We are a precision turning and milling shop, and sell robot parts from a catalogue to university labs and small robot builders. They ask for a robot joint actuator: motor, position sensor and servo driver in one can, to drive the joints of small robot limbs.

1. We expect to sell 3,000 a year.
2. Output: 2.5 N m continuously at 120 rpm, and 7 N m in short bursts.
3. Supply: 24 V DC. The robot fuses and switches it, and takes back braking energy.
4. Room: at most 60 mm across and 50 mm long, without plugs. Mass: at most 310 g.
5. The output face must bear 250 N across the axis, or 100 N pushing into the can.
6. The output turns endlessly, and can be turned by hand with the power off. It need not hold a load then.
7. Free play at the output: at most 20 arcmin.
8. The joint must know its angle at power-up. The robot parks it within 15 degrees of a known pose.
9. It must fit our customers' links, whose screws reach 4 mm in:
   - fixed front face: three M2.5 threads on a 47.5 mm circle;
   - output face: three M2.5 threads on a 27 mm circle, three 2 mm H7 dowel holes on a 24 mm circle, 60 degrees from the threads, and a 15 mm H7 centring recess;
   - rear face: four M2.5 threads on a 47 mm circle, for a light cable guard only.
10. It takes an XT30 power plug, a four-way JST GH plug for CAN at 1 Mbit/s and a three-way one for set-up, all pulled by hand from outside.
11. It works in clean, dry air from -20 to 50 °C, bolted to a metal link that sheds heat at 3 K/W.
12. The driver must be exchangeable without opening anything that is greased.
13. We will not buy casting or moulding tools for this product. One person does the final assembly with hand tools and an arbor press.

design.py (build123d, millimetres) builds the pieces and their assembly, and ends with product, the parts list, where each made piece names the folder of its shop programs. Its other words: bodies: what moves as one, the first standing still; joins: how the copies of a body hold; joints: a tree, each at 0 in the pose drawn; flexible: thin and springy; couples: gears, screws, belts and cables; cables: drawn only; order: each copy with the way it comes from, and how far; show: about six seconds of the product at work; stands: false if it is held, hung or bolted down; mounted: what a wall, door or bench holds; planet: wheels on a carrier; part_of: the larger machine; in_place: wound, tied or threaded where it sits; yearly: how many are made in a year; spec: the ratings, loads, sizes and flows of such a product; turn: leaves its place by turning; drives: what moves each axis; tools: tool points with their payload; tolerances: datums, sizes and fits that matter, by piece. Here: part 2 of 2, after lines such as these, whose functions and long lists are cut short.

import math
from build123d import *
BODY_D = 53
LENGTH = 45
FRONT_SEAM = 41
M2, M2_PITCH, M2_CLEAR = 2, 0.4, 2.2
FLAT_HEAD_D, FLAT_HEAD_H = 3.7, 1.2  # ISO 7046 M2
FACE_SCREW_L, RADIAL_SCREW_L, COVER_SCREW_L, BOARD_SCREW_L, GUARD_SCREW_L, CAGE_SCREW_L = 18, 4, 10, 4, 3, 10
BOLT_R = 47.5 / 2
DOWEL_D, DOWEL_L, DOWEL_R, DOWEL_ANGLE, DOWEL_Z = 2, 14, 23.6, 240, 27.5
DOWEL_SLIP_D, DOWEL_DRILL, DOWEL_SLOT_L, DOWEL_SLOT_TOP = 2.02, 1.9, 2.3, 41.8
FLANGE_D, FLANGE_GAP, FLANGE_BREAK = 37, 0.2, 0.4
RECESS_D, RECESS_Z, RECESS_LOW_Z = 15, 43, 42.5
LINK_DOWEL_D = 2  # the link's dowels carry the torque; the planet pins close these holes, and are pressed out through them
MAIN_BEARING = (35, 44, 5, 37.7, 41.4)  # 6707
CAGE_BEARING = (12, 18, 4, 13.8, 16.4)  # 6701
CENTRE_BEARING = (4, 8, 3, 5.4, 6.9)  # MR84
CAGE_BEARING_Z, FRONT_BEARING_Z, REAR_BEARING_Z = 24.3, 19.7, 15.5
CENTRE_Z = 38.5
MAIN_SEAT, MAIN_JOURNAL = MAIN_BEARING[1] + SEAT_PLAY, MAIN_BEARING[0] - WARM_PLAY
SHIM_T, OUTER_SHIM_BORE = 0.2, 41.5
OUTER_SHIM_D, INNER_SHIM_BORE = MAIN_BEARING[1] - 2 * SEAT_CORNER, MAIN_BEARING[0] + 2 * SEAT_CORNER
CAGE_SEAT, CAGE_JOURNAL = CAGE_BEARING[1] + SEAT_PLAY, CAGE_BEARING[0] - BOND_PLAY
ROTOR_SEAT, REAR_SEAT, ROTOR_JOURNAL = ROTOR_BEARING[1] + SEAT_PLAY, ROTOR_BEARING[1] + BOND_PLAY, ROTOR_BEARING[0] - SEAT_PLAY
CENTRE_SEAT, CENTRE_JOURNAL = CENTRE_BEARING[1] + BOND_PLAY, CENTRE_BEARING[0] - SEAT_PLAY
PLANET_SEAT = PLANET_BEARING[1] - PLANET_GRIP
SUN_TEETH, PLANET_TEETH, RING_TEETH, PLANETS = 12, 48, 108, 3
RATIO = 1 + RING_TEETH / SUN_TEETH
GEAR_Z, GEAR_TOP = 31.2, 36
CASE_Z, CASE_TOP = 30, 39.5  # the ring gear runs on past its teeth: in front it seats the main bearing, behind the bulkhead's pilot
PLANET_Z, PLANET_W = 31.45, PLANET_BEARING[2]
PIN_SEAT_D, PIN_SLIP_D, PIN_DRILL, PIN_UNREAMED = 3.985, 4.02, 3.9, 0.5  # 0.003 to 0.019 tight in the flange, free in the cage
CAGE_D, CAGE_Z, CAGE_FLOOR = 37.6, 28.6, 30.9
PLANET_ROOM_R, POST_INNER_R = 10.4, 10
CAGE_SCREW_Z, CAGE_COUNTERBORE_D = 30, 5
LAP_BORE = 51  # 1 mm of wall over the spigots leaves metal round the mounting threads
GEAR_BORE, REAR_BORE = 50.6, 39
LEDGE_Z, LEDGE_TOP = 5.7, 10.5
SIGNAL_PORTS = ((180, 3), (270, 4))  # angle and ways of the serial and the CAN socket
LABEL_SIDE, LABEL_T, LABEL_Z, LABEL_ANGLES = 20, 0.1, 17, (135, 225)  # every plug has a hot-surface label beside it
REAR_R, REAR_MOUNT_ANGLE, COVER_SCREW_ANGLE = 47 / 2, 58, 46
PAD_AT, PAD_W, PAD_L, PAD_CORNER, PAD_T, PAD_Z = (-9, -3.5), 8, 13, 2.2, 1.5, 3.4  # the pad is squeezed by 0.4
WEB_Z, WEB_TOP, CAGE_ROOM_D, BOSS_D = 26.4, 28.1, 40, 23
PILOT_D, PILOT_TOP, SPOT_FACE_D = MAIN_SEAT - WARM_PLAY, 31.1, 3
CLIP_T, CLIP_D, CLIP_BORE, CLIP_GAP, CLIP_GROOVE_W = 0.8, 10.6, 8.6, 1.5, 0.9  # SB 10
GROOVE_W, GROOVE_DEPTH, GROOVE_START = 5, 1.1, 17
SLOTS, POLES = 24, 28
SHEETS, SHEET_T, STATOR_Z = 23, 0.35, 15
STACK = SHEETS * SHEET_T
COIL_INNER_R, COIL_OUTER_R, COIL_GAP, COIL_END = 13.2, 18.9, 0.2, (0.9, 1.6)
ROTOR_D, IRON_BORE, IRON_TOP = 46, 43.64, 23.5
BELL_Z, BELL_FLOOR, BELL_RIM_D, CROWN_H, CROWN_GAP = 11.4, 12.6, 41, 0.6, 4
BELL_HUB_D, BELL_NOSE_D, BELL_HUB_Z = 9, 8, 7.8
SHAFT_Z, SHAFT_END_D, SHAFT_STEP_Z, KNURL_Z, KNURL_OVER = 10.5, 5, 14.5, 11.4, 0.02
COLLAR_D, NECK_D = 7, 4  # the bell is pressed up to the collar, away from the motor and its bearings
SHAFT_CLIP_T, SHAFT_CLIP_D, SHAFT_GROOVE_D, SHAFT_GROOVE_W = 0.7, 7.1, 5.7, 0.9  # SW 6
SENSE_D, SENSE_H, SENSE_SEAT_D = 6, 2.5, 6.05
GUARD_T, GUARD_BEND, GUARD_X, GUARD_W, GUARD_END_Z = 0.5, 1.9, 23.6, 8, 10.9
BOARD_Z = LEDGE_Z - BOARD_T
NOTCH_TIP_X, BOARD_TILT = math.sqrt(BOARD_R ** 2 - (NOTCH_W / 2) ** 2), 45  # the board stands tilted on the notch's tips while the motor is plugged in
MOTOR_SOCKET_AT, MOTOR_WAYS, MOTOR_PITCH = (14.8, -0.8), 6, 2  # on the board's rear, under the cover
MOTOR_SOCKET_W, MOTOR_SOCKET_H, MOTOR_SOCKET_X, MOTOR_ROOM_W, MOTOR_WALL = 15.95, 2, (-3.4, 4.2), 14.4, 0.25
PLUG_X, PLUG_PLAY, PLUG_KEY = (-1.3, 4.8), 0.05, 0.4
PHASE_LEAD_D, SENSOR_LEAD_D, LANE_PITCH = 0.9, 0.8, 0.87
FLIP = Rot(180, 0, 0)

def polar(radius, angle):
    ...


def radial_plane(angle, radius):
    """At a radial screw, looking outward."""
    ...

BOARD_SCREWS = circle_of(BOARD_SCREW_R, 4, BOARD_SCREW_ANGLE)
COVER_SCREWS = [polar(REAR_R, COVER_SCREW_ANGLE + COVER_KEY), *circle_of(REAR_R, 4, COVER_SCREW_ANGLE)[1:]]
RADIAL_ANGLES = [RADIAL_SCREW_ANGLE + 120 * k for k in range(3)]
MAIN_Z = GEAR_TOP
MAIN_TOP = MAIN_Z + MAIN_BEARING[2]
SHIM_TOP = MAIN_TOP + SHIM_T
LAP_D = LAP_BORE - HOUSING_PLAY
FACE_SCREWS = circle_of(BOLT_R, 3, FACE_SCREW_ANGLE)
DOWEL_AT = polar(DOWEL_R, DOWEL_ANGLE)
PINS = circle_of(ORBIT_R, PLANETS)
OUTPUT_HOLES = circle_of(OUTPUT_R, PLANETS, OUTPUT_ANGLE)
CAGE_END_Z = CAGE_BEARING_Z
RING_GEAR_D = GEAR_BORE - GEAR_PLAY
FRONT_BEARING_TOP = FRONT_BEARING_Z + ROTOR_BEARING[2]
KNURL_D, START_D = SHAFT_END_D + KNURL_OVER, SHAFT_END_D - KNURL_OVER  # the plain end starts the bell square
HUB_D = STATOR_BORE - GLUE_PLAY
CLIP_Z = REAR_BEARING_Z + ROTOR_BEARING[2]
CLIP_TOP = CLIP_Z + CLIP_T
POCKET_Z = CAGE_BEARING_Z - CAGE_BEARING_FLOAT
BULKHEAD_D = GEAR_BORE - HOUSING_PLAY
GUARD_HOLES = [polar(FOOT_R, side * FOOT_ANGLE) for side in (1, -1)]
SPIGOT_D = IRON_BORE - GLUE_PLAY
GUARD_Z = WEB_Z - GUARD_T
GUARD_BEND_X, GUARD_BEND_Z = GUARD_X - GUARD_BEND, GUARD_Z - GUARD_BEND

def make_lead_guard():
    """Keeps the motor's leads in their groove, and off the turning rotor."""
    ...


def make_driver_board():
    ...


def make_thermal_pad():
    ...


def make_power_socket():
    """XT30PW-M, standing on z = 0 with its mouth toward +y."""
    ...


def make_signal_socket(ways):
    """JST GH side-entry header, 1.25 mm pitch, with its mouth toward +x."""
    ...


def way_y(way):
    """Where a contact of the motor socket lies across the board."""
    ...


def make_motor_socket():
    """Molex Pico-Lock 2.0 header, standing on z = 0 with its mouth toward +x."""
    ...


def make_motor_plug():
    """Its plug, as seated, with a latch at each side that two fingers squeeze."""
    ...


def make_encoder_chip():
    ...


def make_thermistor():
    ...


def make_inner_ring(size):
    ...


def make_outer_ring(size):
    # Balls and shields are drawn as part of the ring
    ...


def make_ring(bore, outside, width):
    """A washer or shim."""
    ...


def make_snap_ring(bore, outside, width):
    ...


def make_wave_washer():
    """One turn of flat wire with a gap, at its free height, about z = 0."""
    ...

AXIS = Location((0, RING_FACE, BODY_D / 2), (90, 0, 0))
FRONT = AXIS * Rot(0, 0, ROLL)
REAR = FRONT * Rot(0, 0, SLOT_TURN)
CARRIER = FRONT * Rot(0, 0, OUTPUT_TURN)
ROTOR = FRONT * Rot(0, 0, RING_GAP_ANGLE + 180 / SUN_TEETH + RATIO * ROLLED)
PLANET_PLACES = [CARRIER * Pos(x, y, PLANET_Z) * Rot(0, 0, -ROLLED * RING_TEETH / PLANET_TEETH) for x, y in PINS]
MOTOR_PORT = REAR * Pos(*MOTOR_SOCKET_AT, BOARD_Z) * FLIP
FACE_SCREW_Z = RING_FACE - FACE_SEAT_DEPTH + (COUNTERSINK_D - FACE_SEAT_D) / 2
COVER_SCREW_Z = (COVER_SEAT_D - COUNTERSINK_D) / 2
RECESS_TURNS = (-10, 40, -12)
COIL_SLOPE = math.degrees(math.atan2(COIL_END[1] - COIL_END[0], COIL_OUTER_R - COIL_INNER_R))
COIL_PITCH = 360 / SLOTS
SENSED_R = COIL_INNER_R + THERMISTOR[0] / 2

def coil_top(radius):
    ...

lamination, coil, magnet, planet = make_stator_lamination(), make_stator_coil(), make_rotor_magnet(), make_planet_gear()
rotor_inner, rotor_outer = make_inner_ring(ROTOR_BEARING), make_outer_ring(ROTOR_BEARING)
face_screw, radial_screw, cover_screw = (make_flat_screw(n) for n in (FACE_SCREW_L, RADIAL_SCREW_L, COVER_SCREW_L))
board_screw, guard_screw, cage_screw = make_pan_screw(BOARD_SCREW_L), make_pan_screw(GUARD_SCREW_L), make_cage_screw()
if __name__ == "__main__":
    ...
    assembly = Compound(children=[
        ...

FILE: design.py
        *[REAR * Rot(0, 0, k * COIL_PITCH) * Pos(0, 0, STATOR_Z + STACK / 2) * coil for k in range(SLOTS)],  # Stator coil
        REAR * Rot(0, 0, COIL_PITCH) * Pos(SENSED_R, 0, coil_top(SENSED_R)) * Rot(0, -COIL_SLOPE, 0) * make_thermistor(),  # Thermistor-1
        REAR * make_lead_guard(),  # Lead guard-1
        FRONT * Pos(0, 0, MAIN_Z) * make_outer_ring(MAIN_BEARING),  # Main bearing outer ring-1
        CARRIER * Pos(0, 0, MAIN_Z) * make_inner_ring(MAIN_BEARING),  # Main bearing inner ring-1
        FRONT * Pos(0, 0, MAIN_TOP) * make_ring(OUTER_SHIM_BORE, OUTER_SHIM_D, SHIM_T),  # Outer shim-1
        CARRIER * Pos(0, 0, MAIN_TOP) * make_ring(INNER_SHIM_BORE, FLANGE_D, SHIM_T),  # Inner shim-1
        FRONT * Pos(0, 0, CAGE_BEARING_Z) * make_outer_ring(CAGE_BEARING),  # Cage bearing outer ring-1
        CARRIER * Pos(0, 0, CAGE_BEARING_Z) * make_inner_ring(CAGE_BEARING),  # Cage bearing inner ring-1
        CARRIER * Pos(0, 0, CENTRE_Z) * make_outer_ring(CENTRE_BEARING),  # Centre bearing outer ring-1
        ROTOR * Pos(0, 0, CENTRE_Z) * make_inner_ring(CENTRE_BEARING),  # Centre bearing inner ring-1
        *[FRONT * Pos(0, 0, z) * rotor_outer for z in (FRONT_BEARING_Z, REAR_BEARING_Z)],  # Rotor bearing outer ring
        *[ROTOR * Pos(0, 0, z) * rotor_inner for z in (FRONT_BEARING_Z, REAR_BEARING_Z)],  # Rotor bearing inner ring
        FRONT * Pos(0, 0, CLIP_Z) * make_snap_ring(CLIP_BORE, CLIP_D, CLIP_T),  # Snap ring-1
        FRONT * Pos(0, 0, (CLIP_TOP + FRONT_BEARING_Z) / 2) * make_wave_washer(),  # Wave washer-1
        REAR * Pos(0, 0, BOARD_Z) * make_driver_board(),  # Driver board-1
        REAR * Pos(0, 0, LEDGE_Z) * make_power_socket(),  # Power socket-1
        REAR * Rot(0, 0, SIGNAL_PORTS[0][0]) * Pos(0, 0, LEDGE_Z) * make_signal_socket(SIGNAL_PORTS[0][1]),  # Serial socket-1
        REAR * Rot(0, 0, SIGNAL_PORTS[1][0]) * Pos(0, 0, LEDGE_Z) * make_signal_socket(SIGNAL_PORTS[1][1]),  # CAN socket-1
        MOTOR_PORT * make_motor_socket(),  # Motor socket-1
        MOTOR_PORT * make_motor_plug(),  # Motor plug-1
        REAR * Pos(0, 0, LEDGE_Z) * make_encoder_chip(),  # Encoder chip-1
        REAR * Pos(0, 0, PAD_Z) * make_thermal_pad(),  # Thermal pad-1
        *[FRONT * Pos(x, y, FACE_SCREW_Z) * Rot(0, 0, turn) * face_screw for (x, y), turn in zip(FACE_SCREWS, RECESS_TURNS)],  # Face screw, thread lock
        *[FRONT * radial_plane(a, BODY_D / 2).location * radial_screw for a in RADIAL_ANGLES],  # Radial screw, thread lock
        *[REAR * Pos(x, y, COVER_SCREW_Z) * FLIP * cover_screw for x, y in COVER_SCREWS],  # Cover screw, thread lock
        *[CARRIER * Pos(x, y, CAGE_SCREW_Z) * FLIP * cage_screw for x, y in OUTPUT_HOLES],  # Cage screw, thread lock
        *[REAR * Pos(x, y, BOARD_Z) * FLIP * board_screw for x, y in BOARD_SCREWS],  # Board screw, thread lock
        *[REAR * Pos(x, y, GUARD_Z) * FLIP * guard_screw for x, y in GUARD_HOLES],  # Guard screw, thread lock
    ])


def copies(name, last, first=1):
    return [f"{name}-{k}" for k in range(first, last + 1)]


def point(place, x=0, y=0, z=0):
    return [round(v, 3) for v in (place * Pos(x, y, z)).position]


def heading(place, x, y, z):
    return [round(v, 4) for v in ((place * Pos(x, y, z)).position - place.position).normalized()]


def rings(name, k=1):
    return [f"{name} outer ring-{k}", f"{name} inner ring-{k}"]


def bearing(name, sold_as, grams):
    return {f"{name} {ring} ring": {"bought": sold_as, "material": "bearing steel 100Cr6", "finish": "chrome", "grams": round(grams * share, 2)}
            for ring, share in (("outer", 0.65), ("inner", 0.35))}


def flat_screw(length):
    return {"bought": f"ISO 7046 M2x{length} countersunk screw, cross recess, class 8.8", "material": "bolt steel 23MnB4", "finish": "nickel",
            "threads": [{"male": True, "d": M2, "pitch": M2_PITCH, "from": [0, 0, -FLAT_HEAD_H], "to": [0, 0, -length]}]}


def anodised(folder, material="aluminium 6061-T6"):
    return {"folder": folder, "material": material, "finish": "black anodised"}


def cable(d, finish, way):
    return {"d": d, "finish": finish, "through": [["frame", point(REAR, *at), heading(REAR, *toward)] for at, toward in way]}


def on_winding(radius, angle, lift=0.3):
    return *polar(radius, angle), coil_top(radius) + lift


def lead(d, finish, start, way):
    """From the winding along the bulkhead's groove, down behind the guard, round the board's edge, and into that way of the plug."""
    lane, y = (2 - way) * LANE_PITCH, way_y(way)
    bend, mouth = GUARD_BEND + GUARD_T + 0.5, (GROOVE_START, 1.2 * lane, WEB_Z - 0.7)
    tail, level, turn = MOTOR_SOCKET_AT[0] + PLUG_X[1], BOARD_Z - MOTOR_SOCKET_H / 2, 3 * PHASE_LEAD_D
    return cable(d, finish, [
        (start, (1, (mouth[1] - start[1]) / 2, 0.4)), (mouth, (1, -lane / 4, 0.5)),
        ((GUARD_BEND_X - 1.5, lane, GUARD_BEND_Z + bend), (1, 0, 0)), ((GUARD_BEND_X, lane, GUARD_BEND_Z + bend), (1, 0, 0)),
        ((GUARD_BEND_X + bend, lane, GUARD_BEND_Z), (0, 0, -1)), ((GUARD_BEND_X + bend, lane, GUARD_END_Z), (0, 0, -1)),
        ((tail + 1 + turn, y, level + turn), (0, 0, -1)), ((tail + 1, y, level), (-1, 0, 0)), ((tail - 0.5, y, level), (-1, 0, 0))])


def fit(d, z, size="JS6", position=0.02):
    """A bore or journal on the axis, held closely."""
    return {"at": [0, 0, z], "d": d, "size": size, "position": position, "ra": 0.8}


def drawing(face, register, *features):
    """Datum A is the face that the piece seats on, B its register; both are given as (diameter, z)."""
    return {"general": "ISO 2768-mK", "datums": [[*polar(d / 2, DATUM_ANGLE), z] for d, z in (face, register)], "features": list(features)}


def holes(places, d, z, size, position):
    return [{"at": [x, y, z], "d": d, "size": size, "position": position} for x, y in places]


def step(d, z, place=0.03):
    """A face whose height sets an end play, a nip or a preload."""
    return {"at": [*polar(d / 2, DATUM_ANGLE), z], "place": place}


DATUM_ANGLE = 70  # clear of all holes, and on a post of the cage
FORWARD, BACKWARD = [0, -1, 0], [0, 1, 0]
front = lambda *names, travel=20: {"put": list(names), "from": FORWARD, "travel": travel}
behind = lambda *names, travel=20: {"put": list(names), "from": BACKWARD, "travel": travel}
SHEET_COPIES, COIL_COPIES, MAGNET_COPIES = copies("Stator lamination", SHEETS), copies("Stator coil", SLOTS), copies("Rotor magnet", POLES)
BOARD_PARTS = ["Power socket-1", "Serial socket-1", "CAN socket-1", "Encoder chip-1"]
EACH_PLANET = range(1, PLANETS + 1)

product = {
    "name": "Planetary robot joint actuator, 53 mm, 10:1, 24 V",
    "yearly": 3000,
    "pieces": {
        "Housing": anodised("housing"),
        "Front ring": anodised("front_ring", "aluminium 7075-T6"),
        "Rear cover": anodised("rear_cover"),
        "Output flange": anodised("output_flange", "aluminium 7075-T6"),
        "Planet cage": {"folder": "planet_cage", "material": "aluminium 7075-T6", "finish": "aluminium"},
        "Bulkhead": {"folder": "bulkhead", "material": "aluminium 6061-T6", "finish": "aluminium"},
        "Ring gear": {"folder": "ring_gear", "material": "alloy steel 42CrMo4", "finish": "steel"},
        "Planet gear": {"folder": "planet_gear", "material": "case-hardening steel 16MnCr5", "finish": "steel"},
        "Sun shaft": {"folder": "sun_shaft", "material": "case-hardening steel 16MnCr5", "finish": "blackened steel"},
        "Rotor bell": anodised("rotor_bell"),
        "Rotor back iron": {"folder": "rotor_back_iron", "material": "mild steel S235", "finish": "zinc steel"},
        "Stator lamination": {"folder": "stator_lamination", "material": "electrical steel M270-35A", "finish": "steel"},
        "Lead guard": {"folder": "lead_guard", "material": "stainless steel 304", "finish": "stainless steel"},
        "Driver board": {"folder": "driver_board", "material": "FR4", "finish": "green plastic"},
        "Thermal pad": {"folder": "thermal_pad", "material": "silicone", "finish": "light blue rubber"},  # filled to conduct heat, and drawn unsqueezed
        "Stator coil": {"bought": "enamelled copper winding wire 0.35 mm, class H, 32 turns", "material": "copper", "finish": "copper", "grams": 0.64},
        "Stator insulation": {"bought": "epoxy resin coating powder for stator slots, class H, 0.1 mm fused on", "material": "bakelite", "finish": "#2f7d5b plastic", "grams": 0.6},
        "Rotor magnet": {"bought": "N42SH neodymium arc magnet 8 x 3.8 x 1.5", "material": "neodymium", "finish": "nickel", "grams": 0.34},
        "Encoder magnet": {"bought": "N35SH neodymium magnet 6 x 2.5, poled across its diameter", "material": "neodymium", "finish": "nickel", "grams": 0.53},
        "Thermistor": {"bought": "NTC thermistor 10 kohm, bead with leads", "material": "glass", "finish": "black plastic", "grams": 0.01},
        "Planet pin": {"bought": "ISO 8734 4h6 x 14 dowel pin, hardened and ground", "material": "bearing steel 100Cr6", "finish": "steel", "grams": 1.37},
        "Thrust washer": {"bought": "DIN 988 shim washer 4 x 8 x 0.5, hardened", "material": "spring steel", "finish": "steel", "grams": 0.15},
        "Outer shim": {"bought": "shim ring 41.5 x 43.6 x 0.2, in steps of 0.02, chosen for the nip", "material": "spring steel", "finish": "steel", "grams": 0.22},
        "Inner shim": {"bought": "shim ring 35.4 x 37 x 0.2, in steps of 0.02, chosen for the nip", "material": "spring steel", "finish": "steel", "grams": 0.14},
        "Snap ring": {"bought": "SB 10 snap ring (circlip) for bores", "material": "spring steel", "finish": "blackened steel", "grams": 0.17, "flexible": True},
        "Shaft snap ring": {"bought": "SW 6 snap ring (circlip) for shafts", "material": "spring steel", "finish": "blackened steel", "grams": 0.07, "flexible": True},
        "Wave washer": {"bought": "wave washer 8 x 9.8 x 0.12 for bearing preload, 1.1 free, 8 N at 0.4", "material": "spring steel", "finish": "steel", "grams": 0.03, "flexible": True},
        "Ring gear dowel": {"bought": f"ISO2338 {DOWEL_D}x{DOWEL_L}"},
        **bearing("Main bearing", "6707 ZZ C3 thin-section ball bearing 35 x 44 x 5", 15),
        **bearing("Cage bearing", "6701 ZZ C3 thin-section ball bearing 12 x 18 x 4", 3.1),
        **bearing("Planet bearing", "694 ZZ MC5 ball bearing 4 x 11 x 4", 1.7),  # 350 N static, against 194 N at peak torque
        **bearing("Rotor bearing", "MR106 ZZ ball bearing 6 x 10 x 3", 0.7),
        **bearing("Centre bearing", "MR84 ZZ ball bearing 4 x 8 x 3", 0.6),
        # Each socket is one solid with its metal contacts
        "Power socket": {"bought": "XT30PW-M power connector, 15 A", "material": "PA6", "finish": "#d8b020 plastic", "grams": 1.3},
        "CAN socket": {"bought": "JST GH SM04B-GHS-TB connector", "material": "PA6", "finish": "#e8e2d0 plastic", "grams": 0.2},
        "Serial socket": {"bought": "JST GH SM03B-GHS-TB connector", "material": "PA6", "finish": "#e8e2d0 plastic", "grams": 0.2},
        "Motor socket": {"bought": "Molex Pico-Lock 2.0 header connector 205338-0006, 5.5 A", "material": "PA6", "finish": "black plastic", "grams": 0.3},
        "Motor plug": {"bought": "Molex Pico-Lock 2.0 plug connector, 6 ways, keyed and latching, 5.5 A", "material": "PA6", "finish": "#e8e2d0 plastic", "grams": 0.2},
        "Encoder chip": {"bought": "MT6701QT magnetic encoder chip, 14 bit, 5 us delay", "material": "bakelite", "finish": "black plastic", "grams": 0.03},
        "Hot-surface label": {"bought": "self-adhesive nylon warning label, hot surface, ISO 7010 W017, 20 mm side", "material": "PA6", "finish": "#f0c020 plastic", "grams": 0.02},
        "Face screw, thread lock": flat_screw(FACE_SCREW_L),
        "Radial screw, thread lock": flat_screw(RADIAL_SCREW_L),
        "Cover screw, thread lock": flat_screw(COVER_SCREW_L),
        "Cage screw, thread lock": {"bought": "ISO7380 M2.5x10"},
        "Board screw, thread lock": {"bought": f"ISO7045 M2x{BOARD_SCREW_L}"},
        "Guard screw, thread lock": {"bought": f"ISO7045 M2x{GUARD_SCREW_L}"},
    },
    "bodies": {
        "frame": ["Housing-1"],
        "output": ["Output flange-1", "Planet cage-1", *copies("Planet pin", PLANETS), *copies("Thrust washer", 2 * PLANETS), *copies("Cage screw, thread lock", PLANETS),
                   "Main bearing inner ring-1", "Inner shim-1", "Cage bearing inner ring-1", "Centre bearing outer ring-1", *copies("Planet bearing inner ring", PLANETS)],
        "rotor": ["Sun shaft-1", "Rotor bell-1", "Rotor back iron-1", *MAGNET_COPIES, "Shaft snap ring-1", "Encoder magnet-1",
                  *copies("Rotor bearing inner ring", 2), "Centre bearing inner ring-1"],
        **{f"planet {k}": [f"Planet gear-{k}", f"Planet bearing outer ring-{k}"] for k in EACH_PLANET},
    },
    "joins": [
        # Retaining compound
        ["Cage bearing inner ring-1", "Planet cage-1", "glue"], ["Centre bearing outer ring-1", "Output flange-1", "glue"],
        ["Rotor bearing outer ring-2", "Bulkhead-1", "glue"], ["Outer shim-1", "Front ring-1", "glue"],
        *[[pin, "Output flange-1", "press"] for pin in copies("Planet pin", PLANETS)],  # wet with retaining compound, which also seals the seat
        *[[f"Planet bearing outer ring-{k}", f"Planet gear-{k}", "press"] for k in EACH_PLANET],  # wet with retaining compound, flush on a flat anvil
        ["Rotor bell-1", "Sun shaft-1", "press"],  # on a straight knurl, which is drawn as a plain seat 0.02 over
        ["Rotor back iron-1", "Rotor bell-1", "glue"], ["Encoder magnet-1", "Rotor bell-1", "glue"],
        *[[name, "Rotor back iron-1", "glue"] for name in MAGNET_COPIES],
        *[[a, b, "glue"] for a, b in zip(SHEET_COPIES, SHEET_COPIES[1:])],  # bonding varnish
        *[[name, "Bulkhead-1", "glue"] for name in SHEET_COPIES],
        ["Stator insulation-1", SHEET_COPIES[-1], "glue"],
        *[[name, "Stator insulation-1", "glue"] for name in COIL_COPIES],  # impregnating varnish
        ["Thermistor-1", "Stator coil-2", "glue"],
        *[[name, "Driver board-1", "solder"] for name in (*BOARD_PARTS, "Motor socket-1")],
        ["Motor plug-1", "Motor socket-1", "snap"],
        *[[name, "Housing-1", "glue"] for name in copies("Hot-surface label", len(LABEL_ANGLES))],
    ],
    "joints": [
        {"name": "output", "type": "hinge", "on": "frame", "moves": "output", "at": point(AXIS, z=MAIN_Z + MAIN_BEARING[2] / 2), "axis": FORWARD},
        {"name": "rotor", "type": "hinge", "on": "frame", "moves": "rotor", "at": point(AXIS, z=CLIP_Z), "axis": FORWARD},
        *[{"name": f"planet {k}", "type": "hinge", "on": "output", "moves": f"planet {k}", "at": point(place, z=PLANET_W / 2), "axis": FORWARD}
          for k, place in enumerate(PLANET_PLACES, 1)],
    ],
    "couples": [
        {"follows": "rotor", "drive": "output", "ratio": RATIO, "between": ["Sun shaft-1", "Planet gear-1"], "planet": True},
        *[{"follows": f"planet {k}", "drive": "output", "ratio": -RING_TEETH / PLANET_TEETH, "between": [f"Planet gear-{k}", "Ring gear-1"], "planet": True}
          for k in EACH_PLANET],
    ],
    "drives": [{"joint": "output", "by": ["Stator coil-1", "Rotor back iron-1"], "rated": 2.5, "peak": 7, "speed": 720, "brake": False}],
    # 2.5 kg is the load on a 100 mm link; the link belongs to the robot, so the tool point lies on the flange
    "tools": [{"on": "Output flange-1", "at": point(AXIS, z=LENGTH), "payload_kg": 2.5}],
    # 24 V from the robot's supply, through its fuse and stop circuit, into the power socket: 1.9 A rated, 5.5 A peak.
    # 12 V, 10 mA for the gate drivers and 3.3 V, 120 mA for controller, encoder and CAN: step-down converters on the board.
    # Motor: six-transistor bridge on the board, three AWG 24 leads to the motor plug, 1.7 A rms rated and 5.1 A rms at peak.
    # Thermistor: an analogue input, two AWG 26 leads to the same plug.
    # Encoder: on the board, by SSI. No brake and no fan. The harness ends at the three sockets in the can's wall.
    # CAN: a slide switch under the cover, off as delivered, puts 120 ohm across the bus on its last joint.
    # The wire runs on from coil to coil of each phase; only the leads and the star point are drawn
    "cables": [
        *[lead(PHASE_LEAD_D, colour, on_winding(COIL_OUTER_R - 2 if side else SENSED_R, 2 * side * COIL_PITCH), 2 - 2 * side)
          for colour, side in zip(("red rubber", "yellow rubber", "blue rubber"), (1, 0, -1))],
        cable(PHASE_LEAD_D, "black rubber", [(on_winding(SENSED_R, a), (*polar(1, a + 90), 0)) for a in (180 - 2 * COIL_PITCH, 180, 180 + 2 * COIL_PITCH)]),
        *[lead(SENSOR_LEAD_D, "white rubber", on_winding(SENSED_R + side / 2, COIL_PITCH - 2, 0.5), 2 - side) for side in (1, -1)],
    ],
    # The gear stage is stacked on the upright motor, each part onto its pilot, and is screwed tight before the housing goes on.
    # The motor plug is crimped on with the stator, and hangs on its leads through the housing's bay.
    # The leads have no slack that could reach the rotor: the board is plugged on while it is tilted, then swung down like a lid.
    # Balancing the rotor, greasing the teeth and loading the firmware are not listed
    "order": [
        {"group": "stator", "steps": [
            {"put": SHEET_COPIES[:1]}, *[front(name, travel=5) for name in SHEET_COPIES[1:]], {"put": ["Stator insulation-1"], "in_place": "poured"},
            *[{"put": [name], "in_place": "wound"} for name in COIL_COPIES], front("Thermistor-1", travel=5)]},
        {"group": "rotor", "steps": [
            {"put": ["Rotor bell-1"]}, front("Sun shaft-1"), front("Rotor back iron-1", travel=35), front(*MAGNET_COPIES, travel=35), behind("Encoder magnet-1")]},
        {"group": "cage", "steps": [{"put": ["Planet cage-1"]}, behind(*rings("Cage bearing"))]},
        *[{"group": f"planet {k}", "steps": [{"put": [f"Planet gear-{k}"]}, front(*rings("Planet bearing", k))]} for k in EACH_PLANET],
        {"group": "carrier", "steps": [
            {"put": ["Output flange-1"]}, behind(*copies("Planet pin", PLANETS)), front(*rings("Centre bearing")), behind("Inner shim-1"), behind(*rings("Main bearing")),
            behind(*copies("Thrust washer", PLANETS)), *[behind(f"@planet {k}") for k in EACH_PLANET],
            behind(*copies("Thrust washer", 2 * PLANETS, PLANETS + 1)), behind("@cage"), behind(*copies("Cage screw, thread lock", PLANETS))]},
        {"group": "front", "steps": [{"put": ["Front ring-1"]}, behind("Outer shim-1")]},
        {"group": "driver", "steps": [{"put": ["Driver board-1"]}, front(*BOARD_PARTS, travel=10), behind("Motor socket-1", travel=10),
                                      {"put": ["Motor plug-1"], "from": heading(REAR, 1, 0, 0), "travel": 6}]},
        {"group": "cover", "steps": [{"put": ["Rear cover-1"]}, front("Thermal pad-1")]},
        {"put": ["Bulkhead-1"]}, behind("Snap ring-1"), behind(*rings("Rotor bearing", 2)), behind("@stator"),
        behind("Lead guard-1"), behind(*copies("Guard screw, thread lock", 2)),
        front("Wave washer-1"), front(*rings("Rotor bearing")), behind("@rotor", travel=40), front("Shaft snap ring-1"),
        front("Ring gear-1"), front("Ring gear dowel-1"), front("@carrier"), front("@front"), front(*copies("Face screw, thread lock", 3)),
        behind("Housing-1", travel=40),
        *[{"put": [f"Radial screw, thread lock-{k}"], "from": heading(FRONT, *polar(1, a), 0), "travel": 10} for k, a in enumerate(RADIAL_ANGLES, 1)],
        {**behind("@driver"), "turn": {"at": point(REAR, NOTCH_TIP_X, 0, LEDGE_Z), "axis": heading(REAR, 0, -1, 0), "angle": BOARD_TILT}},
        behind(*copies("Board screw, thread lock", 4)),
        behind("@cover"), behind(*copies("Cover screw, thread lock", 4)),
        *[{"put": [f"Hot-surface label-{k}"], "from": heading(REAR, *polar(1, a), 0), "travel": 10} for k, a in enumerate(LABEL_ANGLES, 1)],
    ],
    # All teeth are ISO 1328 grade 7, and run within 0.015 of their piece's datum B.
    "tolerances": {
        "Housing": drawing((BODY_D - 1, FRONT_SEAM), (GEAR_BORE, GEAR_Z), fit(GEAR_BORE, GEAR_Z, "JS7"),
                           fit(LAP_BORE, CASE_TOP + 0.5, "JS7"), fit(LAP_BORE, LEDGE_Z - 0.3, "JS8", 0.04)),
        "Front ring": drawing((2 * BOLT_R, CASE_TOP), (MAIN_SEAT, CASE_TOP + 1), fit(MAIN_SEAT, CASE_TOP + 1), fit(LAP_D, CASE_TOP + 1, "js7"),
                              step(MAIN_BEARING[1] - 1, SHIM_TOP)),
        "Ring gear": drawing((2 * BOLT_R, CASE_TOP), (MAIN_SEAT, MAIN_Z + 1), fit(MAIN_SEAT, MAIN_Z + 1), fit(MAIN_SEAT, CASE_Z + 0.7), fit(RING_GEAR_D, GEAR_Z + 1, "js7"),
                             step(2 * BOLT_R, CASE_Z), *holes([DOWEL_AT], DOWEL_SLIP_D, GEAR_Z, "JS7", 0.1)),
        "Bulkhead": drawing((2 * BOLT_R, CASE_Z), (PILOT_D, CASE_Z + 0.5), fit(PILOT_D, CASE_Z + 0.5, "js6"), fit(BULKHEAD_D, CASE_Z - 1, "js7"),
                            fit(CAGE_SEAT, POCKET_Z + 1), fit(ROTOR_SEAT, FRONT_BEARING_Z + 1, position=0.015), fit(REAR_SEAT, REAR_BEARING_Z + 1, position=0.015),
                            fit(HUB_D, STATOR_Z + 1, "js7", 0.03), *holes([DOWEL_AT], M2_CLEAR, CASE_Z - 1, "H11", 0.08)),
        "Output flange": drawing((MAIN_JOURNAL - 2, GEAR_TOP), (MAIN_JOURNAL, MAIN_Z + 1), fit(MAIN_JOURNAL, MAIN_Z + 1, "js6"),
                                 fit(CENTRE_SEAT, CENTRE_Z + 1), fit(RECESS_D, RECESS_Z + 1, "H7"), step(FLANGE_D - 1, SHIM_TOP),
                                 *holes(PINS, PIN_SEAT_D, GEAR_TOP + 1, "JS6", 0.012), *holes(PINS, LINK_DOWEL_D, LENGTH - 1, "H7", 0.02)),
        "Planet cage": drawing((MAIN_JOURNAL - 2, GEAR_TOP), (CAGE_JOURNAL, CAGE_END_Z + 1), fit(CAGE_JOURNAL, CAGE_END_Z + 1, "js6"),
                               step(2 * POST_INNER_R - 2, CAGE_FLOOR), *holes(PINS, PIN_SLIP_D, CAGE_FLOOR - 1, "JS6", 0.012)),
        "Planet gear": drawing((PLANET_SEAT + 3, 0), (PLANET_SEAT, PLANET_W / 2), fit(PLANET_SEAT, PLANET_W / 2, "JS5")),
        "Sun shaft": drawing((COLLAR_D - 0.5, REAR_BEARING_Z), (ROTOR_JOURNAL, CLIP_Z), fit(ROTOR_JOURNAL, CLIP_Z, "js5"),
                             fit(CENTRE_JOURNAL, CENTRE_Z, "js5", 0.01), fit(START_D, SHAFT_Z + 0.5, "js9", 0.03),
                             step((SHAFT_GROOVE_D + ROTOR_JOURNAL) / 2, FRONT_BEARING_TOP + SHAFT_CLIP_T, 0.05)),
        "Rotor bell": drawing((COLLAR_D, SHAFT_STEP_Z), (SHAFT_END_D, BELL_FLOOR), fit(SHAFT_END_D, BELL_FLOOR, "H7"),
                              fit(SPIGOT_D, BELL_FLOOR + 1, "js7"), fit(SENSE_SEAT_D, BELL_HUB_Z + 1, "JS8", 0.04)),
        "Rotor back iron": drawing((ROTOR_D - 1, BELL_FLOOR), (IRON_BORE, STATOR_Z), fit(IRON_BORE, STATOR_Z, "JS7")),
        "Rear cover": drawing((2 * REAR_R, 0), (LAP_D, LEDGE_Z - 0.5), fit(LAP_D, LEDGE_Z - 0.5, "js8")),
    },
    "show": [{"move": {"output": 90}, "seconds": 1.2}, {"move": {"output": -90}, "seconds": 1.6}, {"move": {"output": 360}, "seconds": 2.2}, {"move": {"output": 0}, "seconds": 1.2}],
    "stands": False,
    "mounted": ["Front ring-1"],
    "part_of": "robot limb or exoskeleton",
    # Rated torque makes 16 W of heat, and holds on a metal link that sheds it at 3 K/W: in air of 50 C the can reaches 80 C and the winding 120 C.
    # On a poorer link the drive folds its current back, from 130 C at the thermistor or 100 C in the controller: bare in a 25 C room it holds about 2 N m.
    "spec": {"size": [BODY_D, LENGTH, BODY_D], "grams": 262, "volts": 24, "watts": 46, "celsius": [-20, 50], "rpm": 1800,
             "mates": [["Front ring-1", "PCD 47.5"], ["Output flange-1", "PCD 27"], ["Rear cover-1", "PCD 47"]],
             "loads": [{"joint": "output", "newton_metres": 7},
                       {"on": "Output flange-1", "newtons": 250, "way": [0, 0, -1], "at": point(AXIS, z=LENGTH)},
                       {"on": "Output flange-1", "newtons": 100, "way": BACKWARD, "at": point(AXIS, z=LENGTH)}]},
}
